We supply drive packages to machine builders, who bolt the motors into machine tools, presses and handling axes.
We need a brushless AC servo motor with a holding brake and absolute position feedback, for level and vertical axes.

1. Ratings: 14.5 N m lasting at standstill, 43 N m peak, 3000 rpm; 4.6 kW, reckoned as standstill torque times full speed. Air up to 40 °C; bolted to a metal machine frame.
2. Our drive has a 300 V DC bus and gives 27 A lasting and 80 A peak.
3. Hold 11 N m with the power off. The drive's brake output is 24 V, 1 A.
4. Position within one turn known at switch-on, plus sine and cosine at 1 Vpp; position and motor data over RS-485. Supply 8 V.
5. Mounting: 150 mm square flange, 110 mm js6 pilot 3.5 mm high, four 11 mm holes on 165 mm, four M8 threads on 130 mm. Plain shaft end 28 k6 x 50 mm with an M8 centre thread.
6. Shaft loads: 730 N across the tip, 210 N along the axis; 20,000 h bearing life at 3000 rpm.
7. Room: 150 mm wide, 320 mm behind the mounting face, 155 mm above the axis. Mass up to 22 kg.
8. IP65, with oil and coolant splashing the shaft end.
9. Our power plug (1 3/4-18 thread) sits above the motor and comes from the mounting end. The feedback plug is M23, twelve pins.
10. Rotor balance G2.5.
11. Wearing parts at the shaft exit, and the feedback unit, can be changed without taking out the rotor.
12. 2,000 a year, at a factory cost of 650 euros.
13. The maker is a motor works with machining, grinding, sheet metal, welding, winding, coating and electronics assembly. It buys castings, forgings, extrusions, pressings, mouldings, sintered and rubber parts, and catalogue items.

**Design reasoning**

**14.5 N m without a cooling supply**

The flange fixes the frame at 150 mm square, so torque has to come from length. I take a stator stack 120 mm outside, 72 mm in the bore and 140 mm long. At 14.5 N m the air gap carries 14.5 / (2π x 0.036² x 0.14) = 12.7 kPa of shear, which is modest for rare-earth magnets.

The drive sets the winding. Eighteen coils of six turns give about 0.60 N m/A hot: 24.1 A at standstill and, with a little saturation, 73 A at peak. Five turns would want 29 A, over the drive's 27 A. Twelve would halve the current, but the no-load voltage at 3000 rpm, cold at 0.65 N m/A, would double from 0.65 / √3 x 314 x √2 = 167 V peak to 333 V, above the bus.

Six 0.9 mm wires in hand make 3.82 mm² of copper. With a hot phase resistance of about 0.106 ohm, the loss is 3 x 24.1² x 0.106 = 185 W, plus 17 W for the released brake. A water jacket would carry that off with half a litre a minute, but it brings channels, seals and a coolant supply to every machine. A fan draws oil mist and needs its own feed. I estimate that the painted skin and the flange together shed 4.2 W/K, so the housing settles at 40 + 202 / 4.2 = 88 °C. Natural convection is enough if the winding stays under its thermostat's 145 °C, and the cost aim decides for it. The skin can burn a hand, so it needs a warning label, which isn't in the model yet. The price is paid at speed, as the check shows.

**Housing and stack**

The housing is a 6063-T6 extrusion, sawn to 215 mm. Its notched square leaves four arms that take eight M6 threads at each end, and bevelled corners. The same section in steel would weigh about 12 kg instead of 4.1 kg and take the motor to about 28 kg. A casting would need draft along the bore, and so more metal to turn away. The extruded bore is 118 mm; turning it to 120 mm from the front leaves a 1 mm shoulder for the stack.

The stack is shrunk in with 0.2 mm, the housing heated to 160 °C. Aluminium outgrows the sheets by 0.00137 mm per kelvin at this diameter. The loosest pair starts at 0.13 mm and keeps 0.13 - 68 x 0.00137 = 0.037 mm at 88 °C. I estimate 2.5 MPa from that, which holds over 1000 N m at a friction of 0.15. At full speed the housing may reach 100 °C; 0.020 mm is left then, which still holds over 500 N m. A 6 mm pin in a groove only clocks the stack, so that the leads come out under their window.

Each motor has 280 stator and 280 rotor sheets, 560,000 of each a year, so both are stamped in progressive dies.

**Shaft loads, and a brake gap of 0.3 mm**

The bearing centres are 219 mm apart and the shaft tip is 72 mm ahead of the front one. So 730 N at the tip puts 970 N on the front bearing and 240 N on the rear one. A light 6006, at about 13.5 kN, would last some 15,000 h. A 6206, at 19.5 kN, gives (19.5 / 0.97)³ million turns, or 45,000 h. The rear one, a 6205 at 14 kN, also takes the thrust: 210 N, 120 N of spring preload and, on a vertical axis, 50 N of rotor. That makes 0.56 x 240 + 1.7 x 380 = 780 N, or about 32,000 h.

The C45 shaft bends with 52 N m at the front bearing. On 30 mm that is 20 MPa, or 24 MPa together with the peak torque. Taken as 36 mm all along, it bows about 0.01 mm between the bearings, against 0.7 mm of clearance round the rotor.

The brake is a bought permanent-magnet unit, whose armature hangs on a flat spring. A spring-applied brake with a splined disc would add play. It sits inside the rear of the housing, with a 0.3 mm gap, and that decides which bearing locates the rotor. If the front one did, the 211 mm of aluminium from there to the rear shield, which carries the magnet, would outgrow the steel by 211 x 11.4e-6 x 68 = 0.16 mm, over half the gap. With the rear one only its 15 mm seat counts, 0.01 mm. So the rear outer ring is held between a shim and a stainless retainer, and the front bearing slides against a 120 N wave spring. An O-ring in its seat keeps it from creeping round.

Twenty-four magnets sit between nibs on the rotor sheets, under a 0.5 mm glass band. The two middle rows stand 5° from the outer ones, half a slot pitch, against cogging; the same sheet turned over gives them. An aluminium plate at each end takes M5 balancing screws.

**Front and rear ends**

Flange and rear shield are milled from 6061-T6 plate and turned. Nearly every face on them is a seat or a joint, so a casting would save little cutting and would need a tool. Spigots with O-rings centre both on the housing. The front one is 120.04 mm, since the shrunk-in stack widens that end. The fluoro rubber shaft seal is pressed in from outside, with its sprung lip toward the oil. The flange also has two blind holes in its face and three plugged seats in its rim; the shield has one more plug.

The optical encoder sits on a 1:10 taper and is held by a flat spring-steel arm that is stiff round the axis and soft across it. A board behind it drives the signal pairs and the RS-485 line. Its housing is die cast, with a lid cut from sheet.

**Getting the leads out, dry and earthed**

Leads rise through a 28 x 40 mm window near the rear of the housing, which also gives access to the brake's plug. They bend forward in a die-cast box, the phase leads on a 13 mm radius. The box's lid seat slopes at 40°, which opens top and rear together, so that crimp contacts can be latched into the receptacle with the box in place. Flat nitrile gaskets are squeezed from 1 to 0.8 mm. Bare feet under the box and bare lands under the lid reach through theirs, set the squeeze there and carry the earth. I expect the three castings to repay their dies at 2,000 a year; the encoder's lid and arm and the plate under the box are laser cut and need none.

**Building and servicing it**

The stator goes into the hot housing from the front, then the flange is screwed on. Shaft, core, magnets, brake, bearings and rear shield are built up as one unit on the bench, where the brake gap lies open and can be shimmed. That unit slides in from the rear. Seal, encoder, encoder housing and power box follow.

The seal comes out from the front once the motor is off the machine. For the encoder, its housing is removed and an M5 screw in the hub's thread pushes it off the taper. Changing the brake means drawing the whole rotor, which I accept for the shorter, sealed layout.

**Check against the brief**

1. Standstill torque: to be tested; the heat estimate stops at the housing, and the winding's rise above it must still be worked out. Peak torque and speed: to be tested. 14.5 N m x 314 rad/s = 4.6 kW: met as reckoned, but it doesn't last. With iron and friction losses I expect about 11.4 N m, 3.6 kW, at 3000 rpm, with the housing at 100 °C.
2. Drive: lasting current met by calculation, 24.1 of 27 A; the winding constant is to be tested. Peak not shown: 73 of 80 A rests on a guessed saturation, and 167 V is at no load. A field calculation must give current and voltage at peak load.
3. Brake: met by its rating, 11 N m at 0.7 A, if its maker confirms that torque at the brake's working heat, which lies above the housing's 100 °C. That is less than the motor's own torque, so a hanging load must be sized on the brake.
4. Feedback: provided; signals to be tested.
5. Mounting: met as drawn: 150 mm flange, 110 js6 pilot 3.5 mm high, four 11 mm holes on 165 mm, four M8 on 130 mm, shaft end 28 k6 x 50 mm with M8.
6. Shaft loads: met; tripled for notches, 24 MPa makes 72 MPa, against some 250 MPa of fatigue strength in C45. Bearing fatigue life: met, about 32,000 h at the rear bearing against 20,000 h. Grease life roughly halves for every 15 K above 70 °C: it is to be worked out, the grease chosen to suit, and tested.
7. Room: met, 150 mm wide, 288.5 of 320 mm behind the face and 138.2 of 155 mm above the axis. Mass: met against 22 kg; my sum of the pieces comes nearer 20 kg, so the 19 kg specified must be corrected.
8. IP65: to be tested. The narrowest stretch of squeezed gasket is 1.8 mm, beside the box lid's screws.
9. Plugs: M23 with twelve pins, met. The power receptacle has the 1 3/4-18 thread and faces the mounting end; the buyer must be asked whether its pin layout suits their plug.
10. Balance: to be tested; each screw corrects 18 g mm.
11. Service: met for seal and encoder.
12. Cost: not costed; quotes and work times must be set against the 650 euros before release. Convection cooling, the extruded housing and the untooled flat pieces serve it.

The motor must be bolted to metal. Without that path the housing could reach about 119 °C, too hot for the feedback board, and the loosest stack would lean on its pin.

design.py (build123d, millimetres) builds the pieces and their assembly, and ends with product, the parts list, where each made piece names the folder of its shop programs. Its other words: bodies: what moves as one, the first standing still; joins: how the copies of a body hold; joints: a tree, each at 0 in the pose drawn; cables: drawn only; order: each copy with the way it comes from, and how far; show: about six seconds of the product at work; stands: false if it is held, hung or bolted down; mounted: what a wall, door or bench holds; in_place: wound, tied or threaded where it sits; carries: the load of its use; yearly: how many are made in a year; spec: the ratings, loads, sizes and flows of such a product; drives: what moves each axis; tools: tool points with their payload; tolerances: datums, sizes and fits that matter, by piece. Part 1 of 3:

FILE: design.py
"""Brushless AC servo motor, 150 mm frame, with holding brake and optical encoder, cooled by natural convection."""
import math

from build123d import *


# Round the axis, pieces are drawn as seen from the rear: z runs from the flange face to the encoder, and y is up.
# A station is a distance behind the flange face.

# Frame
FRAME = 150
HALF = FRAME / 2
LEAD_IN = 0.5
PITCH = {2.5: 0.45, 3: 0.5, 4: 0.7, 5: 0.8, 6: 1, 8: 1.25}  # ISO 261 coarse threads
CLEAR = {2.5: 2.9, 3: 3.4, 4: 4.5, 5: 5.5, 6: 6.6}  # ISO 273 medium clearance holes
DRILL_POINT, JIG_POINT = 140, 118
SUNK_HEAD = 2.24  # ISO 10642 head, in screw diameters
SUNK_BELOW = 0.2  # of a countersunk head that another piece lies on
GASKET_T, GASKET_GAP = 1, 0.8  # as cut, and as squeezed
FACE_CORD, FACE_GROOVE_W, FACE_GROOVE_DEPTH = 1.5, 2, 1.15  # O-rings in flat joints

# Front flange: pilot and inner circle of IEC 60072 FT130, bolt circle of FF165
FLANGE_T, FLANGE_R = 18, 27
PILOT_D, PILOT_H = 110, 3.5  # j6, held as js6
RECESS_D, RECESS_DEPTH, RECESS_R = 102, 2.5, 1.5
BOLT_CIRCLE, BOLT_HOLE = 165, 11
INNER_CIRCLE, INNER_THREAD, INNER_DEPTH = 130, 8, 10
TIE_AT = (41.3, 59.7)  # eight screws at each end of the housing
TIE, TIE_DEPTH = 6, 17
TIE_SINK_D, TIE_SINK_DEPTH = 10.5, 11
SEAL_D, SEAL_W, SEAL_AT = 50, 7, 3  # pressed in from outside, back first: its sprung lip faces the oil and water that it keeps out
SEAL_STOP_D, SEAL_GRIP = 47, 0.2
SPIGOT_D, SPIGOT_H = 120, 6  # a transition fit, which centres the rotor
FRONT_SPIGOT_D = SPIGOT_D + 0.04  # the same fit where the shrunk-in stack widens the housing
SPIGOT_GROOVE = (116.9, 1.6, 2.65)  # root diameter, distance from the shoulder, width
SPIGOT_RING = (116.9, 2)  # O-ring as stretched on
HEAD_ROOM_D, HEAD_ROOM_FLOOR = 111, 15  # pocket for the front winding head
FRONT_BOSS_D, FRONT_BOSS_END = 71, 29
CREEP_GROOVE_D = 64.6  # for the O-ring that keeps the sliding bearing from creeping round in its seat
SEAT_PLAY, SEAT_BAND = 0.01, [-0.01, 0.009]  # H6: both outer rings slip in
DOWEL_D, DOWEL_L, DOWEL_DEPTH, DOWEL_SLIP = 4, 12, 8, 4.1
FRONT_DOWEL, REAR_DOWEL = (0, -68), (-46, -46)

# Blind holes: two open ones in a corner of the flange's face, three plugged ones in its rim, and a plugged one in the rear shield
BLIND_AT, BLIND_D = (30.5, 68), 5.5
BLIND_DEPTH = 10
PLUG_D, PLUG_SUNK, PLUG_SPREAD = 6, 0.3, 0.08
PLUG_L = 3.2
PLUG_PILOT_D, PLUG_PILOT_DEPTH = 5, 6  # takes the reamer's chips, and leaves a shoulder that the plug is set against

# Housing
HOUSING_L = 215
NOTCH, NOTCH_R, BEVEL = 47.5, 10, 12
PANEL_DEPTH, PANEL_RIM, PANEL_FLOOR = 6, 54, 49
EDGE_R = 0.6
HOUSING_BORE = 118  # as extruded
WINDOW_W, WINDOW_L, WINDOW_R, WINDOW_AT = 28, 40, 7, 204  # way for the leads, and to the brake's socket
WINDOW_SEAL = (54, 66, 14)  # middle line of the O-ring round it: width, length, radius
EARTH_AT, EARTH_SCREW, EARTH_DEPTH = (-10, 178), 5, 9.5  # across, station
TERMINAL_T, TERMINAL_L, EARTH_WASHER = 1.7, 15.75, (10, 5.3, 0.5)
PLATE_W, PLATE_L, PLATE_T, PLATE_AT = 36, 70, 0.46, 120  # rating plate in the far panel

# Rear shield
SHIELD_AT = FLANGE_T + HOUSING_L
SHIELD_T, SHIELD_BEVEL = 15, 2
SHIELD_SCREW_L = 30
REGISTER_D, REGISTER_H = 85.95, 5  # centres the encoder housing
REGISTER_GROOVE = (83.5, 1.4, 2)
REGISTER_RING = (REGISTER_GROOVE[0], 1.5)  # fitted greased
PRY_W, PRY_L, PRY_DEPTH, PRY_CIRCLE, PRY_START = 8, 18, 2, 106, 160  # two slots that take a blade under the encoder housing's rim
SHOULDER_D, FLEX_ROOM_D, FLEX_ROOM_DEPTH = 46, 71, 1
RETAINER_D, RETAINER_T, RETAINER_CIRCLE, RETAINER_SCREW = 83.9, 4, 66, 4
BEARING_SHIM = (42, 52, 0.2)  # DIN 988, picked so that the retainer nips the outer ring

# Stator: 36 slots, 6 poles, 18 coils of 6 turns, six 0.9 wires in hand, joined in star inside the rear potting; 0.60 N m/A when hot
STATOR_D, STATOR_BORE = 120, 72
STATOR_BAND = [-0.045, 0.065]  # of the sheets' rim
STATOR_SHRINK = 0.2  # the aluminium housing gains 0.00137 a kelvin on the stack: 0.09 is left at 100 C, and it grips up to 165 C
STACK_AT, STACK_L, SHEET_T = 37, 140, 0.5
STACK_END = STACK_AT + STACK_L
SHEETS = round(STACK_L / SHEET_T)
SLOTS, TOOTH_W, SLOT_MOUTH = 36, 3.6, 2
SLOT_NECK, SLOT_TOP, SLOT_FLOOR, SLOT_R = 36.8, 37.5, 51.5, 1
WELD_GROOVES, WELD_GROOVE_D = 6, 3
STATOR_PIN_D, STATOR_PIN_L, STATOR_PIN_AT, STATOR_PIN_PRESS = 6, 16, 42, 0.03  # in the underside, at the bore's mouth: the stack's groove runs over it, which clocks the leads to the window
PIN_NOTCH_W, PIN_NOTCH_FLOOR, PIN_NOTCH_PLAY = 6.4, 58, 0.5
LINER_T, LINER_OUT = 0.25, 3
WEDGE_T, WEDGE_LAP = 0.35, 3.5  # a U that laps inside the liner, and is as long
COIL_SPAN, COIL_PITCH = 5 * 360 / SLOTS, 720 // SLOTS
HEAD_GAP, HEAD_H, HEAD_T, HEAD_RADII = 3.5, 14, 3.6, (40.1, 50.4)
HEAD_REACH = COIL_SPAN / 2 + 1
PAPER_T, PAPER_OUT, PAPER_PAST = 0.25, 1.5, 2  # phase insulation: how far it stands above the heads, and its degrees past their ends
POTTING_BORE, POTTING_L, FRONT_POTTING_D, REAR_POTTING_D = 73.2, 20, 110, 116
POTTING_END = STACK_END + POTTING_L
GUARD_D, GUARD_BORE, GUARD_L = 86, 82, 6  # a collar of the rear potting, between the leads and the brake's armature
LEAD_D, BEND = 3.5, 13
LEAD_STARTS = ((60, 0.88), (80, 0.72), (100, 0.56))  # the first coil of U, W and V, and how far along its head the lead leaves
# The leads of U and V go to the start of their first coils, and that of W, whose coil lies between them, to its finish: this sets the phases 120 degrees apart.
JUMPER_D, JUMPER_R, JUMPER_PITCH, JUMPER_AT = 3, 53.7, 3.5, 5.5  # sleeved links from coil to coil, a track for each phase round the rear heads
STAR_START, STAR_ARC = 73, 8
THERMOSTAT_D, THERMOSTAT_L, THERMOSTAT_XY = 3.6, 9, (3.4, 54.2)

# Shaft and rotor
SHAFT_D, SHAFT_OUT = 28, 50  # plain
K_FIT, END_BAND, JOURNAL_BAND = 0.01, [-0.008, 0.005], [-0.008, 0.001]  # over size: k6 at the shaft end, k5 under the bearings
CENTRE_THREAD, CENTRE_DEPTH, CENTRE_MOUTH = 8, 19, 12.2  # DIN 332 DS M8
FRONT_BEARING = (30, 62, 16)  # 6206
REAR_BEARING = (25, 52, 15)  # 6205
SPRING_AT, SPRING_H = 11, 2.8  # the wave spring is 4.5 high when free, and presses with 120 N as fitted
FRONT_BEARING_AT = SPRING_AT + SPRING_H
COLLAR_AT, COLLAR_D = FRONT_BEARING_AT + FRONT_BEARING[2], 40  # stops the front bearing and the core, and carries the front balance plate
CORE_SEAT_D, CORE_D, CORE_PRESS = 36, 62.6, 0.05
CORE_BAND = [-0.04, 0.03]  # of the sheets' bore, which stays tight on the shaft
CORE_KEY_W, CORE_KEY_DEPTH = 8, 2.5  # two keyways, opposite for balance
CORE_HOLE_D, CORE_HOLE_CIRCLE = 7, 49
BALANCE_D, BALANCE_T, BALANCE_PRESS = 68, 5, 0.08
BALANCE_SCREW, BALANCE_CIRCLE, BALANCE_PLACES = 5, 56, 12  # 18 g mm a screw, up to 70 a plate; grade G2.5 allows 20 a plate
POLES, MAGNET_T, MAGNET_ARC = 6, 3.5, 50
MAGNET_STAGGER, ROW_SIDES = 2.5, (1, -1, -1, 1)  # rows lie half a slot pitch apart against cogging
MAGNET_ROWS = len(ROW_SIDES)
NIB_W, NIB_H, NIB_R = 5.2, 1, 0.3  # on the rotor's sheets: they place the magnets
MAGNET_PITCH, MAGNET_L = STACK_L / MAGNET_ROWS, 34.7
BAND_T = 0.5  # leaves 0.7 of clearance
HUB_SEAT_D, HUB_SEAT_AT, HUB_L, HUB_D = 30, 182.5, 24, 42
HUB_SHIM = (30, 42, 1)  # DIN 988, one on each side of the hub: the front one is picked to set the brake's gap, and the rear one to leave the hub no end play
HUB_AT = HUB_SEAT_AT + HUB_SHIM[2]
KEY_W, KEY_H, KEY_L, KEY_DEPTH = 8, 7, 20, 4  # DIN 6885 A
HUB_CLIP = dict(groove=28.6, t=1.5, lug=5, back=3.5)  # DIN 471 30 x 1.5
REAR_CLIP = dict(groove=23.9, t=1.2, lug=4.4, back=3)  # DIN 471 25 x 1.2
CLIP_SLOT = {1.5: 1.6, 1.2: 1.3}
TAPER_AT, TAPER_END, TAPER_D, TAPER = 251.5, 265, 9, 0.1  # 1:10, D at the small end
TAPER_SCREW, TAPER_DEPTH, TAPER_MOUTH = 4, 10, 6
JACK_THREAD, JACK_L = 5, 4  # in the encoder's hub: a screw in it pushes the hub off the taper

# Permanent-magnet brake, 11 N m
BRAKE_D, BRAKE_BORE, BRAKE_L, BRAKE_GAP = 83.95, 45, 25, 0.3
BRAKE_SEAT_D = 84
BRAKE_AT = SHIELD_AT - RETAINER_T - BRAKE_L
BRAKE_CIRCLE, BRAKE_SCREW, BRAKE_DEPTH = 71, 4, 10
BRAKE_SINK_D, BRAKE_SINK_DEPTH = 8, 5
BRAKE_SOCKET_AT, BRAKE_SOCKET, BRAKE_SOCKET_Y = 218, (12, 9, 8), 41  # on a flat of the magnet, under the window: station; across, along, high; height of the flat
BRAKE_PLUG, BRAKE_PLUG_IN, BRAKE_LEADS_AT = (8, 5, 12), 6, 212
ARMATURE_D, ARMATURE_T, HUB_FLANGE_D, HUB_FLANGE_T = 80, 4.5, 68, 4

# Encoder, torque arm and feedback board
ARM_AT = SHIELD_AT + SHIELD_T + REGISTER_H
ARM_T, ARM_D, ARM_HOLE, ARM_WINDOW, ARM_TAB_W = 0.3, 69, 17, (38, 9), 7
LEAF_W, LEAF_SLIT, OUTER_LEAF_X, OUTER_LEAF_L = 0.8, 1.2, 28, 34
ARM_OUTER_CIRCLE, ARM_INNER_CIRCLE, ARM_TURN = 77, 40, 22.5
ENCODER_D, ENCODER_L, ENCODER_PAD, ENCODER_POST = 50, 17, 1, 4
ENCODER_HUB_D, ENCODER_HUB_AT, ENCODER_HUB_END, DISC_D = 16, 255, 270, 34
BOARD_AT = ARM_AT + ARM_T + ENCODER_L + ENCODER_POST
BOARD_D, BOARD_T, BOARD_HOLE, BOARD_CIRCLE, BOARD_SCREW_HOLE = 52, 1.6, 9, 42, 2.7
BOARD_SCREWS = (30, 150, 270)
SOCKET_W, SOCKET_L, SOCKET_H, SOCKET_Y = 15.8, 5, 4.3, 20.5

# Encoder housing and its lid
COVER_AT = SHIELD_AT + SHIELD_T
COVER_D, COVER_BORE, COVER_SEAT_D, COVER_L = 94, 85, 86, 37.5
COVER_LEAN = 27  # of the feedback receptacle, to the left
RIB_CIRCLE, RIB_W, RIB_DEPTH, RIB_START = 106, 9, 8, 50
EAR_CIRCLE, EAR_W, EAR_T, EAR_START = 106, 10, 5, 20
PAD_W, PAD_TOP, PAD_HOLE, PAD_AT = 34, 48.5, 18, 19
END_LID_T, END_RING = 3.04, (87, FACE_CORD)
DRAFT, CORE_DRAFT, CAST_R = 1, 1.5, 1

# Feedback receptacle, M23
SIGNAL_FLANGE, SIGNAL_FLANGE_T, SIGNAL_SCREWS = 32, 3, 25
SIGNAL_NECK_D, SIGNAL_NECK_H = 21, 12
SIGNAL_D, SIGNAL_BORE, SIGNAL_H = 23, 20.5, 25  # its M23 x 1 thread is drawn plain
SIGNAL_KEY_W, SIGNAL_KEY_H, SIGNAL_NOTCH = 1.8, 1.1, 1.5
SIGNAL_PIN_D, SIGNAL_PIN_CIRCLES = 1, ((9, 13), (3, 5))  # count, diameter

# Adapter plate and power box: drawn upright, y toward the rear
BOX_AT = 196
ADAPTER_W, ADAPTER_L, ADAPTER_T, ADAPTER_SHIFT = 68, 75, 6.35, -0.5
ADAPTER_SCREWS, ADAPTER_SCREW, ADAPTER_DEPTH = (44, 38), 4, 7
OPENING_W, OPENING_L, OPENING_Y, OPENING_R = 32, 44, -2, 5
BASE_W, BASE_L, BASE_T, BASE_R = 64, 70, 5.5, 4
BASE_SCREWS, BASE_SCREW = (55, 61), 5
FOOT_W, LAND_PLAY = 9, 0.3  # bare feet at the corners reach through the gasket to the adapter plate: they earth the box and set the squeeze
BODY_W, BODY_FRONT, BODY_REAR, BODY_H, BODY_R = 49, -27, 22.5, 53, 2.5
BOX_WALL = 3.2
NECK_W, NECK_H = 46, 54
NECK_RIB_W, NECK_RIB_H = 2, 1.2
NECK_ROOM_H, RIB_IN, RIB_L = 47.5, 4.75, 11
MOUTH_W, MOUTH_T, MOUTH_R, MOUTH_Z = 49, 5, 3, 31.5
THROAT_W, THROAT_R = 37, 5
SPLIT, SPLIT_L = 40, 63.5  # slope and length of the lid's seat
LID_TOP, LID_BEVEL, LID_LEAN = 54, 10, 3
LID_W, LEDGE_H, HOOD_W, HOOD_R = 48, 10, 33, 2
LID_SCREWS, LID_SCREW_Y = 39, 3
LID_WALL, LID_BOSS_D = 2.6, 9
LID_LAND = (4, 4.6)  # a bare land beside each screw, which earths the lid in the same way
LUG_W, LUG_T, LUG_Y, LUG_OUT = 12, 2.4, -22.3, 3.2  # hangs inside the front wall; turned round, the lid stands on it

# Power receptacle: a motor connector that is sold with its own plug. Its coupling thread is 1 3/4-18 UNS.
POWER_FLANGE_T, POWER_SCREWS = 3, 39.7
POWER_D, POWER_BORE, POWER_L, POWER_THREAD, POWER_TURNS = 44.45, 40, 22, 1.41, 12
POWER_PIN_D, POWER_PIN_SQUARE, SMALL_PIN_D, SMALL_PIN_CIRCLE = 5, 12.6, 1.6, 26
PIN_TIP, PIN_TAIL = 16, 10
INSERT_D, INSERT_FACE, INSERT_BACK = 31, 6, -13  # its back shrouds the contacts' crimp barrels
SMALL_CRIMP_D, BOND_D = 2.4, 2

LOW = (Align.CENTER, Align.CENTER, Align.MIN)
HIGH = (Align.CENTER, Align.CENTER, Align.MAX)
CUT = Mode.SUBTRACT


def polar(radius, angle):
    return radius * math.cos(math.radians(angle)), radius * math.sin(math.radians(angle))


def circle_of(diameter, count, start=0):
    return [polar(diameter / 2, start + 360 * k / count) for k in range(count)]


def turn(point, angle):
    c, s = polar(1, angle)
    return point[0] * c - point[1] * s, point[0] * s + point[1] * c


def corners_of(width, length):
    return [(sx * width / 2, sy * length / 2) for sx, sy in ((1, 1), (-1, 1), (-1, -1), (1, -1))]


def eightfold(point):
    """A point and its mirror image in the diagonal, in each of the four corners."""
    return [turn(p, a) for a in range(0, 360, 90) for p in (point[::-1], point)]


def down(z, places):
    """Where holes enter a face that looks toward +z."""
    return [Location((x, y, z)) for x, y in places]


def up(z, places):
    """Where holes enter a face that looks toward -z."""
    return [Location((x, y, z), (180, 0, 0)) for x, y in places]


def outline(corners, plane=Plane.XY):
    """A flat face through corners (u, v), or (u, v, radius) where they are rounded."""
    with BuildSketch(plane) as flat:
        with BuildLine():
            Polyline(*[c[:2] for c in corners], close=True)
        make_face()
        for u, v, radius in (c for c in corners if len(c) == 3):
            fillet(flat.vertices().sort_by_distance((u, v, 0))[0], radius)
    return flat.sketch


def section(corners):
    """Half the section (diameter, z) of a round piece, to revolve about Z."""
    return outline([(d / 2, *rest) for d, *rest in corners], Plane.XZ)


def point_of(d, angle=DRILL_POINT):
    return d / 2 / math.tan(math.radians(angle / 2))


def tap_drill(d):
    return round(d - PITCH[d] + 0.01, 1)


def drill_depth(d, depth):
    return depth + 2 * PITCH[d]


def drilled(d, depth, angle=DRILL_POINT):
    """A blind hole from z = 0 downward, with the drill's point."""
    with BuildPart() as hole:
        revolve(section([(0, 0), (d, 0), (d, -depth), (0, -depth - point_of(d, angle))]), Axis.Z)
    return hole.part


def tapped(d, depth):
    """A blind thread from z = 0 downward, and the tap drill's hole under it."""
    with BuildPart() as hole:
        add(drilled(tap_drill(d), drill_depth(d, depth)))
        Cylinder(d / 2, depth, align=HIGH)
    return hole.part


def plug_seat():
    """A blind, stepped hole for an expander plug."""
    with BuildPart() as hole:
        add(drilled(PLUG_PILOT_D, PLUG_PILOT_DEPTH, JIG_POINT))
        add(drilled(PLUG_D, PLUG_L + PLUG_SUNK, JIG_POINT))
    return hole.part


def ring(outside, inside, length):
    with BuildPart() as tube:
        Cylinder(outside / 2, length, align=LOW)
        Cylinder(inside / 2, length, align=LOW, mode=CUT)
    return tube.part


def rounded(width, length, radius):
    return outline([(x, y, radius) for x, y in corners_of(width, length)])


def sunk_seat(d):
    """The rim of a countersink that takes the head just below the face."""
    return SUNK_HEAD * d + 2 * SUNK_BELOW


TIES = eightfold(TIE_AT)
BLIND_HOLES = eightfold(BLIND_AT)[2:4]
FLANGE_PLUG_SEATS = [Plane((*turn((HALF, side * BLIND_AT[0]), a), FLANGE_T / 2), z_dir=(*polar(1, a), 0)) for a, side in ((0, 1), (90, -1), (0, -1))]
SHIELD_PLUG_SEATS = [Plane((BLIND_AT[1], NOTCH, SHIELD_T / 2), z_dir=(0, 1, 0))]
FLANGE_CORNERS = [(x, y, FLANGE_R) for x, y in corners_of(FRAME, FRAME)]


def cross(bevel, *radius):
    """The corners of the notched square that housing and rear shield share."""
    quarter = [(HALF, NOTCH - bevel, *radius), (HALF - bevel, NOTCH, *radius), (NOTCH, NOTCH, NOTCH_R), (NOTCH, HALF - bevel, *radius), (NOTCH - bevel, HALF, *radius)]
    return [[(*turn(c, a), *c[2:]) for c in quarter] for a in range(0, 360, 90)]


def spigot(diameter, z, way):
    """Corners of a spigot with its O-ring groove, from the shoulder at z outward."""
    root, start, width = SPIGOT_GROOVE
    steps = [(diameter, 0), (diameter, start), (root, start), (root, start + width), (diameter, start + width), (diameter, SPIGOT_H - LEAD_IN), (diameter - 2 * LEAD_IN, SPIGOT_H)]
    return [(d, z + way * h) for d, h in steps]


CREEP_RING_AT = FRONT_BEARING_AT + FRONT_BEARING[2] / 2


def make_front_flange():
    seat, c = FRONT_BEARING[1] + SEAT_PLAY, LEAD_IN
    with BuildPart() as flange:
        extrude(outline(FLANGE_CORNERS), FLANGE_T, dir=(0, 0, 1))
        revolve(section([(0, 0), (PILOT_D, 0), (PILOT_D, c - PILOT_H), (PILOT_D - 2 * c, -PILOT_H), (0, -PILOT_H)]), Axis.Z)
        revolve(section([(0, FLANGE_T), *spigot(FRONT_SPIGOT_D, FLANGE_T, 1), (FRONT_BOSS_D, FLANGE_T + SPIGOT_H), (FRONT_BOSS_D, FRONT_BOSS_END), (0, FRONT_BOSS_END)]), Axis.Z)
        with Locations((0, 0, HEAD_ROOM_FLOOR)):
            add(ring(HEAD_ROOM_D, FRONT_BOSS_D, FLANGE_T), mode=CUT)
        # recess, seal bore and bearing seat
        revolve(section([(0, -PILOT_H), (RECESS_D + 2 * c, -PILOT_H), (RECESS_D, c - PILOT_H), (RECESS_D, RECESS_DEPTH, RECESS_R), (SEAL_D + 2 * c, RECESS_DEPTH),
                         (SEAL_D, RECESS_DEPTH + c), (SEAL_D, SEAL_AT + SEAL_W), (SEAL_STOP_D, SEAL_AT + SEAL_W), (SEAL_STOP_D, SPRING_AT), (seat, SPRING_AT),
                         (seat, FRONT_BOSS_END - c), (seat + 2 * c, FRONT_BOSS_END), (0, FRONT_BOSS_END)]), Axis.Z, mode=CUT)
        with Locations((0, 0, CREEP_RING_AT)):
            Cylinder(CREEP_GROOVE_D / 2, FACE_GROOVE_W, mode=CUT)
        with Locations(up(0, circle_of(BOLT_CIRCLE, 4, 45))):
            Hole(BOLT_HOLE / 2, FLANGE_T)
        with Locations(up(0, TIES)):
            CounterBoreHole(CLEAR[TIE] / 2, TIE_SINK_D / 2, TIE_SINK_DEPTH, FLANGE_T)
        with Locations(up(0, circle_of(INNER_CIRCLE, 4, 45))):
            add(tapped(INNER_THREAD, INNER_DEPTH), mode=CUT)
        with Locations(down(FLANGE_T, [FRONT_DOWEL])):
            add(drilled(DOWEL_SLIP, DOWEL_L / 2), mode=CUT)
        with Locations(up(0, BLIND_HOLES)):
            add(drilled(BLIND_D, BLIND_DEPTH), mode=CUT)
        with Locations(FLANGE_PLUG_SEATS):
            add(plug_seat(), mode=CUT)
    return flange.part


def housing_profile():
    panel = [(HALF, -PANEL_RIM / 2, EDGE_R), (HALF - PANEL_DEPTH, -PANEL_FLOOR / 2, EDGE_R), (HALF - PANEL_DEPTH, PANEL_FLOOR / 2, EDGE_R), (HALF, PANEL_RIM / 2, EDGE_R)]
    a, b, c, d = cross(BEVEL, EDGE_R)
    with BuildSketch() as profile:
        add(outline([*panel, *a, *b, *[(-x, -y, r) for x, y, r in panel], *c, *d]))
        Circle(HOUSING_BORE / 2, mode=CUT)
    return profile.sketch


HOUSING_TOP = Plane((0, HALF, -FLANGE_T), x_dir=(-1, 0, 0), z_dir=(0, 1, 0))  # its y is the station
STATOR_PIN_HOLE = Plane((0, -HALF, STATOR_PIN_AT - FLANGE_T), z_dir=(0, -1, 0))
ADAPTER_HOLES = corners_of(*ADAPTER_SCREWS)


def make_housing():
    seat, c = STACK_END - FLANGE_T, 2 * LEAD_IN
    with BuildPart() as housing:
        extrude(housing_profile(), HOUSING_L, dir=(0, 0, 1))
        revolve(section([(0, 0), (STATOR_D + c, 0), (STATOR_D, c), (STATOR_D, seat), (0, seat)]), Axis.Z, mode=CUT)
        revolve(section([(0, HOUSING_L), (STATOR_D + c, HOUSING_L), (STATOR_D, HOUSING_L - c), (STATOR_D, HOUSING_L - SPIGOT_H - c), (0, HOUSING_L - SPIGOT_H - c)]), Axis.Z, mode=CUT)
        with Locations(up(0, TIES) + down(HOUSING_L, TIES)):
            add(tapped(TIE, TIE_DEPTH), mode=CUT)
        with Locations(up(0, [FRONT_DOWEL]) + down(HOUSING_L, [REAR_DOWEL])):
            add(drilled(DOWEL_D - 0.2, DOWEL_DEPTH + 1), mode=CUT)
            Hole(DOWEL_D / 2, DOWEL_DEPTH)
        with BuildSketch(HOUSING_TOP):
            with Locations((0, WINDOW_AT)):
                RectangleRounded(WINDOW_W, WINDOW_L, WINDOW_R)
        extrude(amount=-HALF / 2, mode=CUT)
        with BuildSketch(HOUSING_TOP):
            with Locations((0, BOX_AT)):
                width, length, radius = WINDOW_SEAL
                RectangleRounded(width + FACE_GROOVE_W, length + FACE_GROOVE_W, radius + FACE_GROOVE_W / 2)
                RectangleRounded(width - FACE_GROOVE_W, length - FACE_GROOVE_W, radius - FACE_GROOVE_W / 2, mode=CUT)
        extrude(amount=-FACE_GROOVE_DEPTH, mode=CUT)
        with Locations(STATOR_PIN_HOLE):
            Hole((STATOR_PIN_D - STATOR_PIN_PRESS) / 2, HALF / 2)
        with Locations(HOUSING_TOP):
            with Locations([(x, BOX_AT + y) for x, y in ADAPTER_HOLES]):
                add(tapped(ADAPTER_SCREW, ADAPTER_DEPTH), mode=CUT)
            with Locations(EARTH_AT):
                add(tapped(EARTH_SCREW, EARTH_DEPTH), mode=CUT)
    return housing.part


SHIELD_CORNERS = [c for quarter in cross(SHIELD_BEVEL) for c in quarter]
RETAINER_HOLES = circle_of(RETAINER_CIRCLE, 4)
BRAKE_HOLES = circle_of(BRAKE_CIRCLE, 4, 45)
ARM_HOLES = circle_of(ARM_OUTER_CIRCLE, 2, ARM_TURN)
EARS = circle_of(EAR_CIRCLE, 3, EAR_START)
EAR_HOLES = [turn(p, -COVER_LEAN) for p in EARS]
SHIELD_END = SHIELD_T + REGISTER_H
SHIELD_THREAD_DEPTH = 8


def register():
    root, start, width = REGISTER_GROOVE
    steps = [(REGISTER_D, 0), (REGISTER_D, start), (root, start), (root, start + width), (REGISTER_D, start + width), (REGISTER_D, REGISTER_H - LEAD_IN), (REGISTER_D - 2 * LEAD_IN, REGISTER_H)]
    return [(d, SHIELD_T + h) for d, h in steps]


def pry_slots():
    with BuildSketch(Plane.XY.offset(SHIELD_T)) as slots:
        with PolarLocations(PRY_CIRCLE / 2, 2, PRY_START):
            SlotOverall(PRY_L, PRY_W)
    return slots.sketch


def make_rear_shield():
    seat, depth, c = REAR_BEARING[1] + SEAT_PLAY, REAR_BEARING[2] + BEARING_SHIM[2], LEAD_IN
    with BuildPart() as shield:
        extrude(outline(SHIELD_CORNERS), SHIELD_T, dir=(0, 0, 1))
        revolve(section([(0, 0), *spigot(SPIGOT_D, 0, -1), (0, -SPIGOT_H)]), Axis.Z)
        revolve(section([(0, SHIELD_T), *register(), (0, SHIELD_END)]), Axis.Z)
        # seats of brake and bearing, and room for the torque arm to flex
        revolve(section([(0, -SPIGOT_H), (BRAKE_SEAT_D + 2 * c, -SPIGOT_H), (BRAKE_SEAT_D, c - SPIGOT_H), (BRAKE_SEAT_D, 0), (seat + 2 * c, 0),
                         (seat, c), (seat, depth), (SHOULDER_D, depth), (SHOULDER_D, SHIELD_END - FLEX_ROOM_DEPTH),
                         (FLEX_ROOM_D, SHIELD_END - FLEX_ROOM_DEPTH), (FLEX_ROOM_D, SHIELD_END), (0, SHIELD_END)]), Axis.Z, mode=CUT)
        with Locations(down(SHIELD_T, TIES)):
            Hole(CLEAR[TIE] / 2, SHIELD_T)
        with Locations(down(SHIELD_END, BRAKE_HOLES)):
            CounterBoreHole(CLEAR[BRAKE_SCREW] / 2, BRAKE_SINK_D / 2, BRAKE_SINK_DEPTH, SHIELD_END)
        with Locations(down(SHIELD_T, EAR_HOLES)):
            add(tapped(4, SHIELD_THREAD_DEPTH), mode=CUT)
        extrude(pry_slots(), -PRY_DEPTH, mode=CUT)
        with Locations(down(SHIELD_END, ARM_HOLES)):
            add(tapped(3, SHIELD_THREAD_DEPTH), mode=CUT)
        with Locations(up(0, [REAR_DOWEL])):
            add(drilled(DOWEL_SLIP, DOWEL_L / 2), mode=CUT)
        with Locations(SHIELD_PLUG_SEATS):
            add(plug_seat(), mode=CUT)
    return shield.part


def make_bearing_retainer():
    """Screwed to the back of the brake's magnet. The brake screws draw both onto the shield and the rear bearing's outer ring."""
    c = LEAD_IN
    with BuildPart() as retainer:
        revolve(section([(SHOULDER_D, 0), (RETAINER_D - 2 * c, 0), (RETAINER_D, c), (RETAINER_D, RETAINER_T - c), (RETAINER_D - 2 * c, RETAINER_T), (SHOULDER_D, RETAINER_T)]), Axis.Z)
        with Locations(down(RETAINER_T, RETAINER_HOLES)):
            CounterSinkHole(CLEAR[RETAINER_SCREW] / 2, sunk_seat(RETAINER_SCREW) / 2, RETAINER_T, 90)
        with Locations(up(0, BRAKE_HOLES)):
            Hole(CLEAR[BRAKE_SCREW] / 2, RETAINER_T)
    return retainer.part


def slot_side(x):
    """Half the width of a slot at x, between parallel teeth."""
    half_pitch = math.pi / SLOTS
    return x * math.tan(half_pitch) - TOOTH_W / 2 / math.cos(half_pitch)


def both_sides(half):
    return [*half, *[(x, -y, *r) for x, y, *r in reversed(half)]]


SLOT_ANGLES = [(k + 0.5) * 360 / SLOTS for k in range(SLOTS)]
SLOT_CORNERS = both_sides([(STATOR_BORE / 2 - 1, SLOT_MOUTH / 2), (SLOT_NECK, SLOT_MOUTH / 2), (SLOT_TOP, slot_side(SLOT_TOP)), (SLOT_FLOOR, slot_side(SLOT_FLOOR), SLOT_R)])
GROOVE_PLACES = circle_of(STATOR_D, WELD_GROOVES)
PIN_NOTCH = [(side * PIN_NOTCH_W / 2, -y, 0.5) for side, y in ((-1, PIN_NOTCH_FLOOR), (1, PIN_NOTCH_FLOOR), (1, STATOR_D / 2 + 1), (-1, STATOR_D / 2 + 1))]


def make_stator_lamination():
    with BuildPart() as sheet:
        with BuildSketch():
            Circle((STATOR_D + STATOR_SHRINK) / 2)
            Circle(STATOR_BORE / 2, mode=CUT)
            with PolarLocations(0, SLOTS, SLOT_ANGLES[0]):
                add(outline(SLOT_CORNERS), mode=CUT)
            with Locations(GROOVE_PLACES):
                Circle(WELD_GROOVE_D / 2, mode=CUT)
            add(outline(PIN_NOTCH), mode=CUT)
        extrude(amount=SHEET_T)
    return sheet.part


def in_slot(start, inset):
    floor = SLOT_FLOOR - inset
    return both_sides([(start, slot_side(start) - inset), (floor, slot_side(floor) - inset, SLOT_R - inset)])


def make_slot_liner():
    with BuildPart() as liner:
        with BuildSketch():
            add(outline(in_slot(SLOT_TOP, 0)))
            add(outline(in_slot(SLOT_NECK, LINER_T)), mode=CUT)
        extrude(amount=STACK_L + 2 * LINER_OUT, dir=(0, 0, 1))
    return liner.part


def wedge_section():
    back, end, inset = SLOT_TOP + WEDGE_T, SLOT_TOP + WEDGE_LAP, LINER_T + WEDGE_T
    return outline(both_sides([(x, slot_side(x) - by) for x, by in ((SLOT_TOP, LINER_T), (end, LINER_T), (end, inset), (back, inset))]))


def make_slot_wedge():
    with BuildPart() as wedge:
        extrude(wedge_section(), STACK_L + 2 * LINER_OUT, dir=(0, 0, 1))
    return wedge.part


def head_arc(shift):
    """The line of a coil's head, shifted outward. It spirals, so that neighbours lie side by side."""
    inner, outer = HEAD_RADII
    return Edge.make_three_point_arc(polar(inner + shift, -HEAD_REACH), polar((inner + outer) / 2 + shift, 0), polar(outer + shift, HEAD_REACH))


def between(first, second):
    """The face between two arcs."""
    with BuildSketch() as band:
        with BuildLine():
            add([first, second])
            Line(first @ 0, second @ 0)
            Line(first @ 1, second @ 1)
        make_face()
    return band.sketch


def make_coil():
    """Two sides in the slots, and a head at each end."""
    head = between(head_arc(-HEAD_T / 2), head_arc(HEAD_T / 2))
    with BuildSketch() as sides:
        with PolarLocations(0, 2, -COIL_SPAN / 2, 2 * COIL_SPAN):
            add(outline(in_slot(SLOT_TOP + WEDGE_T, LINER_T)) - wedge_section())
    with BuildPart() as coil:
        extrude(sides.sketch.moved(Pos(Z=-LINER_OUT)), STACK_L + 2 * LINER_OUT, dir=(0, 0, 1))
        extrude((sides.sketch & head).moved(Pos(Z=-HEAD_GAP)), STACK_L + 2 * HEAD_GAP, dir=(0, 0, 1))
        for z in (-HEAD_GAP - HEAD_H, STACK_L + HEAD_GAP):
            extrude(head.moved(Pos(Z=z)), HEAD_H, dir=(0, 0, 1))
    return coil.part


PAPER_H = HEAD_GAP + HEAD_H + PAPER_OUT - LINER_OUT
COIL_ANGLES = range(0, 360, COIL_PITCH)


def make_phase_paper():
    """It lies on the inside of a head, against the next phase's, from the liners up."""
    arc = head_arc(-HEAD_T / 2)
    start, end = (math.degrees(math.atan2(p.Y, p.X)) for p in (arc @ 0 - arc.arc_center, arc @ 1 - arc.arc_center))
    faces = [Edge.make_circle(arc.radius - t, Plane(arc.arc_center), start, end + PAPER_PAST) for t in (0, PAPER_T)]
    with BuildPart() as paper:
        extrude(between(*faces), PAPER_H, dir=(0, 0, 1))
    return paper.part


def potting(diameter, room, way):
    """The resin round the heads at one end of the stack."""
    inside, top = 2 * SLOT_TOP, HEAD_GAP + HEAD_H  # it fills all between heads and links, but is drawn with one room for them
    corners = [(POTTING_BORE, 0), (inside, 0), (inside, top), (room, top), (room, 0), (diameter, 0), (diameter, POTTING_L, 2), (POTTING_BORE, POTTING_L, 1)]
    paper = make_phase_paper().moved(Pos(Z=LINER_OUT if way > 0 else -LINER_OUT - PAPER_H))
    with BuildPart() as resin:
        revolve(section([(d, way * z, *r) for d, z, *r in corners]), Axis.Z)
        with PolarLocations(0, len(COIL_ANGLES)):
            add(paper, mode=CUT)
    return resin.part


def make_front_potting():
    return potting(FRONT_POTTING_D, 2 * HEAD_RADII[1] + HEAD_T + 2, -1)


LEAD_PLACES = [turn(tuple(head_arc(0) @ along), coil) for coil, along in LEAD_STARTS]
JUMPER_ROOM = (2 * JUMPER_R - JUMPER_PITCH + 0.7, 2 * JUMPER_R + JUMPER_PITCH)


def make_rear_potting():
    with BuildPart() as resin:
        add(potting(REAR_POTTING_D, JUMPER_ROOM[1], 1))
        with Locations((0, 0, POTTING_L)):
            add(ring(GUARD_D, GUARD_BORE, GUARD_L))
        with Locations(down(POTTING_L, LEAD_PLACES)):
            Hole(LEAD_D / 2 + 0.25, POTTING_L / 4)
        with Locations(down(POTTING_L, [THERMOSTAT_XY])):
            Hole(THERMOSTAT_D / 2, THERMOSTAT_L)
    return resin.part


def make_star_joint():
    """The three phases' ends, hot crimped side by side in one sleeve."""
    (inside, outside), length = JUMPER_ROOM, 3 * JUMPER_PITCH
    with BuildPart() as joint:
        revolve(section([(inside, 0), (outside, 0), (outside, length), (inside, length)]), Axis.Z, STAR_ARC)
    return joint.part


def taper_at(station):
    return TAPER_D + TAPER * (TAPER_END - station)


HUB_END = HUB_AT + HUB_L
HUB_CLIP_AT = HUB_END + HUB_SHIM[2]
HUB_GROOVE_AT = HUB_CLIP_AT + HUB_CLIP["t"] - CLIP_SLOT[HUB_CLIP["t"]]  # the clip bears on the rear flank, where the brake's magnet draws it
REAR_CLIP_AT = SHIELD_AT + REAR_BEARING[2]
KEY_AT = HUB_AT + HUB_L / 2
CORE_KEYWAY = (CORE_SEAT_D / 2 - CORE_KEY_DEPTH, (STACK_AT + HUB_SEAT_AT) / 2, HUB_SEAT_AT - STACK_AT + CORE_KEY_W, CORE_KEY_W)  # floor, middle, length, width; open to the rear
HUB_KEYWAY = (HUB_SEAT_D / 2 - KEY_DEPTH, KEY_AT, KEY_L, KEY_W)
KEYWAYS = [(1, *CORE_KEYWAY), (1, *HUB_KEYWAY), (-1, *CORE_KEYWAY)]  # on top or underneath


def keyway_plane(side, floor, station):
    return Plane((0, side * floor, station), x_dir=(0, 0, 1), z_dir=(0, side, 0))


def shaft_steps():
    """The shaft's outline (diameter, station) from the output end to the encoder's taper."""
    c, (end, front, rear) = LEAD_IN, (d + K_FIT for d in (SHAFT_D, FRONT_BEARING[0], REAR_BEARING[0]))
    return [(end - 2, -SHAFT_OUT), (end, 1 - SHAFT_OUT), (end, 0), (front - 0.6, 0), (front, 1.2), (front, COLLAR_AT), (COLLAR_D - 2 * c, COLLAR_AT), (COLLAR_D, COLLAR_AT + 3 * c),
            (COLLAR_D, STACK_AT), (CORE_SEAT_D, STACK_AT), (CORE_SEAT_D, HUB_SEAT_AT - 3 * c), (CORE_SEAT_D - 2 * c, HUB_SEAT_AT), (HUB_SEAT_D, HUB_SEAT_AT),
            (HUB_SEAT_D, SHIELD_AT), (rear, SHIELD_AT), (rear, TAPER_AT - c), (rear - 2 * c, TAPER_AT), (taper_at(TAPER_AT), TAPER_AT), (TAPER_D, TAPER_END)]


def make_shaft():
    with BuildPart() as shaft:
        revolve(section([(0, -SHAFT_OUT), *shaft_steps(), (0, TAPER_END)]), Axis.Z)
        for station, clip in ((HUB_GROOVE_AT, HUB_CLIP), (REAR_CLIP_AT, REAR_CLIP)):
            with Locations((0, 0, station)):
                add(ring(COLLAR_D, clip["groove"], CLIP_SLOT[clip["t"]]), mode=CUT)
        with Locations(up(-SHAFT_OUT, [(0, 0)])):
            add(tapped(CENTRE_THREAD, CENTRE_DEPTH), mode=CUT)
            CounterSinkHole(CENTRE_THREAD / 2, CENTRE_MOUTH / 2, CENTRE_DEPTH, 60)
        with Locations(down(TAPER_END, [(0, 0)])):
            add(tapped(TAPER_SCREW, TAPER_DEPTH), mode=CUT)
            CounterSinkHole(TAPER_SCREW / 2, TAPER_MOUTH / 2, TAPER_DEPTH, 60)
        for side, floor, station, length, width in KEYWAYS:
            with BuildSketch(keyway_plane(side, floor, station)):
                SlotOverall(length, width)
            extrude(amount=KEY_H, mode=CUT)
    return shaft.part


CORE_HOLES = circle_of(CORE_HOLE_CIRCLE, POLES, 30)
TONGUE_W, TONGUE_Y = CORE_KEY_W - 0.2, CORE_SEAT_D / 2 - CORE_KEY_DEPTH + 0.4
BALANCE_HOLES = circle_of(BALANCE_CIRCLE, BALANCE_PLACES)


def make_rotor_lamination():
    """The middles between its nibs stand off the tongues' line by the stagger, so a sheet that is turned over gives the other rows."""
    with BuildPart() as sheet:
        with BuildSketch():
            Circle(CORE_D / 2)
            with PolarLocations(CORE_D / 2, POLES, MAGNET_STAGGER):
                RectangleRounded(2 * NIB_H, NIB_W, NIB_R)
            Circle((CORE_SEAT_D - CORE_PRESS) / 2, mode=CUT)
            with PolarLocations(TONGUE_Y, 2, 90):
                Rectangle(CORE_KEY_DEPTH, TONGUE_W, align=(Align.MIN, Align.CENTER))
            with Locations(CORE_HOLES):
                Circle(CORE_HOLE_D / 2, mode=CUT)
        extrude(amount=SHEET_T)
    return sheet.part


def balance_plate(seat):
    bore, c = seat - BALANCE_PRESS, LEAD_IN
    with BuildPart() as plate:
        revolve(section([(bore + 2 * c, 0), (BALANCE_D, 0), (BALANCE_D, BALANCE_T - c), (BALANCE_D - 2 * c, BALANCE_T), (bore + 2 * c, BALANCE_T), (bore, BALANCE_T - c), (bore, c)]), Axis.Z)
        with Locations(down(BALANCE_T, BALANCE_HOLES)):
            Hole(BALANCE_SCREW / 2, BALANCE_T)
    return plate.part


def make_balance_plate():
    return balance_plate(CORE_SEAT_D)


def make_front_balance_plate():
    return balance_plate(COLLAR_D)


def make_magnet():
    with BuildPart() as magnet:
        revolve(section([(CORE_D, 0), (CORE_D + 2 * MAGNET_T, 0), (CORE_D + 2 * MAGNET_T, MAGNET_L), (CORE_D, MAGNET_L)]), Axis.Z, MAGNET_ARC)
    return magnet.part


RIBS = circle_of(RIB_CIRCLE, 3, RIB_START)


def ribbed_round(diameter, rib):
    """The encoder housing's outline with its screw ribs."""
    with BuildSketch() as flat:
        Circle(diameter / 2)
        with PolarLocations(RIB_CIRCLE / 2 - RIB_W / 2, len(RIBS), RIB_START):
            SlotCenterToCenter(RIB_W, rib)
        fillet([v for v in flat.vertices() if abs(math.hypot(v.X, v.Y) - diameter / 2) < 0.01 and min(abs(v.X), abs(v.Y)) > 1], 2)
    return flat.sketch


def lean(height, draft=DRAFT):
    return height * math.tan(math.radians(draft))


PAD_FACE = Plane((0, PAD_TOP, PAD_AT), x_dir=(1, 0, 0), z_dir=(0, 1, 0))
SIGNAL_HOLES = corners_of(SIGNAL_SCREWS, SIGNAL_SCREWS)
RECEPTACLE_DEPTH = 5

def cover_section(z, pad_top):
    """The encoder housing's outside at z, with the pad for the receptacle."""
    pad = PAD_W + 2 * lean(COVER_L - z)
    with BuildSketch(Plane.XY.offset(z)) as flat:
        add(ribbed_round(COVER_D - 2 * lean(z), RIB_W + lean(COVER_L - 2 * z)))
        with Locations((0, pad_top)):
            Rectangle(pad, PAD_W / 2, align=(Align.CENTER, Align.MAX))
        fillet([v for v in flat.vertices() if abs(abs(v.X) - pad / 2) < 0.01 and 0 < v.Y < pad_top - 1], CAST_R)
    return flat.sketch


def encoder_housing_casting(stock=0, pad_draft=0):
    """As it leaves the die, with stock on both ends and on the pad."""
    z0, z1 = -stock, COVER_L + stock
    with BuildPart() as casting:
        loft([cover_section(z, PAD_TOP + stock + lean(z1 - z, pad_draft)) for z in (z0, z1)], ruled=True)
        with BuildSketch(Plane.XY.offset(z0)):
            with PolarLocations(EAR_CIRCLE / 2 - EAR_W / 2, len(EARS), EAR_START):
                SlotCenterToCenter(EAR_W, EAR_W)
        extrude(amount=EAR_T + stock, taper=2 * DRAFT)
        revolve(section([(0, z0), (COVER_BORE - 2 * lean(z0), z0), (COVER_BORE - 2 * lean(z1), z1), (0, z1)]), Axis.Z, mode=CUT)
    return casting.part


def make_encoder_housing():
    c = LEAD_IN
    with BuildPart() as cover:
        add(encoder_housing_casting())
        revolve(section([(0, 0), (COVER_SEAT_D + 2 * c, 0), (COVER_SEAT_D, c), (COVER_SEAT_D, REGISTER_H + c), (0, REGISTER_H + c)]), Axis.Z, mode=CUT)
        with Locations((0, 0, COVER_L - FACE_GROOVE_DEPTH)):
            add(ring(sum(END_RING) + FACE_GROOVE_W, sum(END_RING) - FACE_GROOVE_W, FACE_GROOVE_DEPTH), mode=CUT)
        with Locations(down(EAR_T, EARS)):
            Hole(CLEAR[4] / 2, EAR_T)
        with Locations(down(COVER_L, RIBS)):
            add(tapped(3, RIB_DEPTH), mode=CUT)
        with Locations(PAD_FACE):
            Hole(PAD_HOLE / 2, PAD_W / 2)
            with Locations(SIGNAL_HOLES):
                add(tapped(3, RECEPTACLE_DEPTH), mode=CUT)
    return cover.part


def make_end_lid():
    with BuildPart() as lid:
        extrude(ribbed_round(COVER_D - 2 * lean(COVER_L), RIB_W - lean(COVER_L)), END_LID_T)
        with Locations(down(END_LID_T, RIBS)):
            CounterSinkHole(CLEAR[3] / 2, SUNK_HEAD * 3 / 2, END_LID_T, 90)
    return lid.part


def make_torque_arm():
    """A floating plate. Two leaves along y tie it to the shield, and two along x to the encoder: it is stiff round the axis, and soft across and along it."""
    with BuildPart() as arm:
        with BuildSketch():
            Circle(ARM_D / 2)
            Rectangle(2 * OUTER_LEAF_X + LEAF_W, ARM_D + 2, mode=Mode.INTERSECT)
            Circle(ARM_HOLE / 2, mode=CUT)
            with GridLocations(0, ARM_INNER_CIRCLE, 1, 2):
                RectangleRounded(*ARM_WINDOW, 2, mode=CUT)
            with PolarLocations(OUTER_LEAF_X - (LEAF_W + LEAF_SLIT) / 2, 2):
                SlotOverall(OUTER_LEAF_L, LEAF_SLIT, rotation=90, mode=CUT)
            with PolarLocations(OUTER_LEAF_X, 2):
                Rectangle(ARM_OUTER_CIRCLE / 2 - OUTER_LEAF_X, ARM_TAB_W, align=(Align.MIN, Align.CENTER))
            with PolarLocations(ARM_OUTER_CIRCLE / 2, 2):
                Circle(ARM_TAB_W / 2)
                Circle(CLEAR[3] / 2, mode=CUT)
            with PolarLocations(ARM_INNER_CIRCLE / 2, 2, 90):
                Rectangle(LEAF_W, ARM_WINDOW[0] + 2)
                Circle(ARM_TAB_W / 2)
                Circle(CLEAR[2.5] / 2, mode=CUT)
        extrude(amount=ARM_T)
    return arm.part


BOARD_HOLES = [polar(BOARD_CIRCLE / 2, a) for a in BOARD_SCREWS]


def make_feedback_board():
    with BuildPart() as board:
        with BuildSketch():
            Circle(BOARD_D / 2)
            Circle(BOARD_HOLE / 2, mode=CUT)
            with Locations(BOARD_HOLES):
                Circle(BOARD_SCREW_HOLE / 2, mode=CUT)
        extrude(amount=BOARD_T)
    return board.part


BASE_HOLES = corners_of(*BASE_SCREWS)
ADAPTER_CORNERS = [(x, y + ADAPTER_SHIFT, 1) for x, y in corners_of(ADAPTER_W, ADAPTER_L)]
OPENING_CORNERS = [(x, y + OPENING_Y, OPENING_R) for x, y in corners_of(OPENING_W, OPENING_L)]


def make_adapter_plate():
    with BuildPart() as plate:
        extrude(outline(ADAPTER_CORNERS), ADAPTER_T)
        extrude(outline(OPENING_CORNERS), ADAPTER_T, mode=CUT)
        with Locations(down(ADAPTER_T, ADAPTER_HOLES)):
            CounterSinkHole(CLEAR[ADAPTER_SCREW] / 2, sunk_seat(ADAPTER_SCREW) / 2, ADAPTER_T, 90)
        with Locations(down(ADAPTER_T, BASE_HOLES)):
            Hole(BASE_SCREW / 2, ADAPTER_T)
    return plate.part


def gasket(outside, opening, holes=()):
    with BuildPart() as flat:
        with BuildSketch():
            add(outside)
            add(opening, mode=CUT)
            if holes:
                with Locations(holes):
                    Circle(CLEAR[3] / 2, mode=CUT)
        extrude(amount=GASKET_T, dir=(0, 0, 1))
    return flat.part


def disc(diameter):
    with BuildSketch() as flat:
        Circle(diameter / 2)
    return flat.sketch


def box_feet(width):
    """The four corners of the box's base."""
    with BuildSketch() as feet:
        with Locations(corners_of(BASE_W, BASE_L)):
            Rectangle(2 * width, 2 * width)
        RectangleRounded(BASE_W, BASE_L, BASE_R, mode=Mode.INTERSECT)
    return feet.sketch


def make_box_gasket():
    return gasket(rounded(BASE_W, BASE_L, BASE_R) - box_feet(FOOT_W + LAND_PLAY), outline(OPENING_CORNERS))


SPLIT_FACE = Plane((0, BODY_FRONT, BODY_H), x_dir=(1, 0, 0), z_dir=(0, *polar(1, 90 - SPLIT))).shift_origin((0, BODY_FRONT + polar(SPLIT_L / 2, -SPLIT)[0], BODY_H + polar(SPLIT_L / 2, -SPLIT)[1]))
LID_SEAT = SPLIT_FACE.offset(GASKET_GAP)
MOUTH_FACE = Plane((0, -BASE_L / 2 - MOUTH_T, MOUTH_Z), x_dir=(1, 0, 0), z_dir=(0, -1, 0))
MOUTH_BACK = Plane((0, -BASE_L / 2, 0), x_dir=(1, 0, 0), z_dir=(0, *polar(1, 180 + DRAFT)))
POWER_HOLES = corners_of(POWER_SCREWS, POWER_SCREWS)
LID_HOLES = [(side * LID_SCREWS / 2, LID_SCREW_Y) for side in (1, -1)]
BOX_THREADS = ((MOUTH_FACE, POWER_HOLES, RECEPTACLE_DEPTH), (SPLIT_FACE, LID_HOLES, 7))


def foot(part, z, half_width, front, rear):
    """The edges where walls rise from a floor at z, within a rectangle."""
    return [e for e in part.edges().filter_by_position(Axis.Z, z - 0.01, z + 0.01) if abs(e.center().X) < half_width and front < e.center().Y < rear and e.bounding_box().size.Z < 0.01]


def box_room(stock=0):
    """The room in the power box and its neck, with a rib on each side for the lid's screws."""
    wall = BOX_WALL - lean(stock)
    with BuildPart() as room:
        with BuildSketch(Plane.XY.offset(-stock)) as plan:
            with Locations((0, (BODY_FRONT + BODY_REAR) / 2)):
                Rectangle(BODY_W - 2 * wall, BODY_REAR - BODY_FRONT - 2 * wall)
                with GridLocations(BODY_W - 2 * BOX_WALL, 0, 2, 1):
                    Rectangle(2 * (RIB_IN - lean(stock)), RIB_L - 2 * lean(stock), mode=CUT)
            fillet(plan.vertices(), 1.5)
        extrude(amount=BODY_H + stock, taper=DRAFT)
        with BuildSketch(Plane.XY.offset(-stock)):
            with Locations((0, wall - BASE_L / 2)):
                RectangleRounded(NECK_W - 2 * wall, BASE_L / 4, 1.5, align=(Align.CENTER, Align.MIN))
        extrude(amount=NECK_ROOM_H + stock, taper=DRAFT)
    return room.part


def mouth_room():
    with BuildPart() as room:
        with BuildSketch(MOUTH_FACE):
            RectangleRounded(THROAT_W, THROAT_W, THROAT_R)
        extrude(amount=-MOUTH_T - BOX_WALL - 2, taper=3 * DRAFT)
    return room.part


def power_box_casting(stock=0):
    with BuildPart() as mouth:
        with BuildSketch(MOUTH_FACE.offset(-MOUTH_T)):
            RectangleRounded(MOUTH_W, MOUTH_W, MOUTH_R)
        extrude(amount=MOUTH_T, taper=2 * DRAFT)
        split(bisect_by=MOUTH_BACK, keep=Keep.TOP)
    with BuildPart() as casting:
        with BuildSketch():
            with Locations((0, (BODY_FRONT + BODY_REAR) / 2)):
                RectangleRounded(BODY_W, BODY_REAR - BODY_FRONT, BODY_R)
        extrude(amount=BODY_H, taper=DRAFT)
        neck = [(NECK_W / 2, 0), (NECK_W / 2 - lean(NECK_H), NECK_H, BODY_R), (lean(NECK_H) - NECK_W / 2, NECK_H, BODY_R), (-NECK_W / 2, 0)]
        extrude(outline(neck, Plane.XZ.offset(BASE_L / 2 + MOUTH_T)), BASE_L / 2 + MOUTH_T + BODY_FRONT + BODY_R, dir=(0, 1, 0))
        with BuildSketch(Plane.XY.offset(NECK_H)):
            with Locations((0, BODY_FRONT)):
                Rectangle(NECK_RIB_W, BASE_L / 2 + MOUTH_T + BODY_FRONT, align=(Align.CENTER, Align.MAX))
        extrude(amount=NECK_RIB_H, taper=10 * DRAFT)
        split(bisect_by=SPLIT_FACE, keep=Keep.BOTTOM)
        split(bisect_by=MOUTH_BACK, keep=Keep.BOTTOM)
        with BuildSketch():
            RectangleRounded(BASE_W, BASE_L, BASE_R)
        extrude(amount=BASE_T, taper=2 * DRAFT)
        fillet(foot(casting.part, BASE_T, BODY_W / 2, BODY_FRONT + BODY_R / 2, BODY_REAR), CAST_R)
        if stock:
            with BuildSketch():
                RectangleRounded(BASE_W, BASE_L, BASE_R)
            extrude(amount=-stock)
        extrude(box_feet(FOOT_W + stock), GASKET_GAP + stock, dir=(0, 0, -1))
        add(mouth.part)
        add(box_room(stock), mode=CUT)
        add(mouth_room(), mode=CUT)
    return casting.part


def make_power_box():
    with BuildPart() as box:
        add(power_box_casting())
        with Locations(down(BASE_T, BASE_HOLES)):
            Hole(CLEAR[BASE_SCREW] / 2, BASE_T + GASKET_GAP)
        for face, holes, depth in BOX_THREADS:
            with Locations(face):
                with Locations(holes):
                    add(tapped(3, depth), mode=CUT)
    return box.part


def lid_side(inset):
    """The lid's outline from the side, as (along its seat, above it), drawn in by a wall's thickness."""
    top, rear, bevel = LID_TOP - inset, BODY_REAR - inset, LID_BEVEL - 0.6 * inset
    corners = [(BODY_FRONT - BODY_H, top), (rear - LID_LEAN - bevel, top, 3 - inset / 2), (rear - LID_LEAN, top - bevel, 3 - inset / 2), (rear + 1, 0)]
    return [(*tuple(LID_SEAT.to_local_coords(Vector(0, y, z)))[1:], *r) for y, z, *r in corners]


def lid_body(inset):
    """A wide, low tray and a narrow hood, under one roof."""
    length, roof = SPLIT_L - 2 * inset, outline(lid_side(inset), Plane.YZ)
    with BuildPart() as hood:
        with BuildSketch():
            Rectangle(HOOD_W - 2 * inset, 2 * length)
        extrude(amount=BODY_H, taper=CORE_DRAFT)
        extrude(roof, LID_W, both=True, mode=Mode.INTERSECT)
        fillet([e for e in hood.edges() if e.center().Z > 0.1 and abs(e.center().X) > 1], HOOD_R - inset / 3)
        Box(LID_W, length - 2, BODY_H, align=LOW, mode=Mode.INTERSECT)
    with BuildPart() as body:
        with BuildSketch():
            RectangleRounded(LID_W - 2 * inset, length, 2)
        extrude(amount=LEDGE_H - inset, taper=2 * DRAFT)
        extrude(roof, LID_W, both=True, mode=Mode.INTERSECT)
        add(hood.part)
    return body.part


def lid_lands(play=0):
    length, width = LID_LAND
    with BuildSketch() as lands:
        with Locations([(x + math.copysign(length / 2 + LAND_PLAY, x), y) for x, y in LID_HOLES]):
            Rectangle(length + 2 * play, width + 2 * play)
    return lands.sketch


def box_lid_casting():
    with BuildPart() as lug:
        with BuildSketch(Plane.XY.offset(-LUG_OUT)):
            with Locations((0, LUG_Y)):
                RectangleRounded(LUG_W, LUG_T, CAST_R)
        extrude(amount=LUG_OUT + LEDGE_H, taper=-3 * DRAFT)
        extrude(outline(lid_side(LID_WALL / 2), Plane.YZ), LID_W, both=True, mode=Mode.INTERSECT)
    with BuildPart() as room:
        add(lid_body(LID_WALL))
        with BuildSketch():
            with Locations([(x + math.copysign(LID_BOSS_D / 2, x), y) for x, y in LID_HOLES]):
                SlotCenterToCenter(LID_BOSS_D, LID_BOSS_D)
        extrude(amount=LEDGE_H, taper=-2 * DRAFT, mode=CUT)
    with BuildPart() as casting:
        add(lid_body(0))
        add(room.part, mode=CUT)
        add(lug.part)
        extrude(lid_lands(), GASKET_GAP, dir=(0, 0, -1))
    return casting.part


def make_box_lid():
    with BuildPart() as lid:
        add(box_lid_casting())
        with Locations(down(LEDGE_H, LID_HOLES)):
            Hole(CLEAR[3] / 2, LEDGE_H + GASKET_GAP)
    return lid.part


def make_lid_gasket():
    return gasket(rounded(LID_W, SPLIT_L, 2) - lid_lands(LAND_PLAY), rounded(LID_SCREWS - 9, SPLIT_L - 10, 3), LID_HOLES)


def make_rating_plate():
    with BuildPart() as plate:
        with BuildSketch():
            RectangleRounded(PLATE_L, PLATE_W, 3)
        extrude(amount=PLATE_T)
    return plate.part


# Bought pieces

def socket_screw(d, length, head, high, key):
    with BuildPart() as screw:
        revolve(section([(0, high), (head - d / 6, high), (head, high - 0.1 * d), (head, 0), (d, 0), (d, 0.5 - length), (d - 1, -length), (0, -length)]), Axis.Z)
        with BuildSketch(Plane.XY.offset(high)):
            RegularPolygon(key / 2, 6, major_radius=False)
        extrude(amount=-0.55 * high, mode=CUT)
    return screw.part


def make_cap_screw(d, length):
    """ISO 4762"""
    head, key = {3: (5.5, 2.5), 4: (7, 3), 5: (8.5, 4), 6: (10, 5)}[d]
    return socket_screw(d, length, head, d, key)


def make_shield_screw():
    """DIN 7984: the low head leaves room for the nut of the feedback plug."""
    return socket_screw(TIE, SHIELD_SCREW_L, 10, 4, 4)


def make_sunk_screw(d, length):
    """ISO 10642"""
    head, key = SUNK_HEAD * d, {3: 2, 4: 2.5}[d]
    with BuildPart() as screw:
        revolve(section([(0, 0), (head, 0), (d, (d - head) / 2), (d, 0.1 * d - length), (0.8 * d, -length), (0, -length)]), Axis.Z)
        with BuildSketch():
            RegularPolygon(key / 2, 6, major_radius=False)
        extrude(amount=-0.44 * d, mode=CUT)
    return screw.part
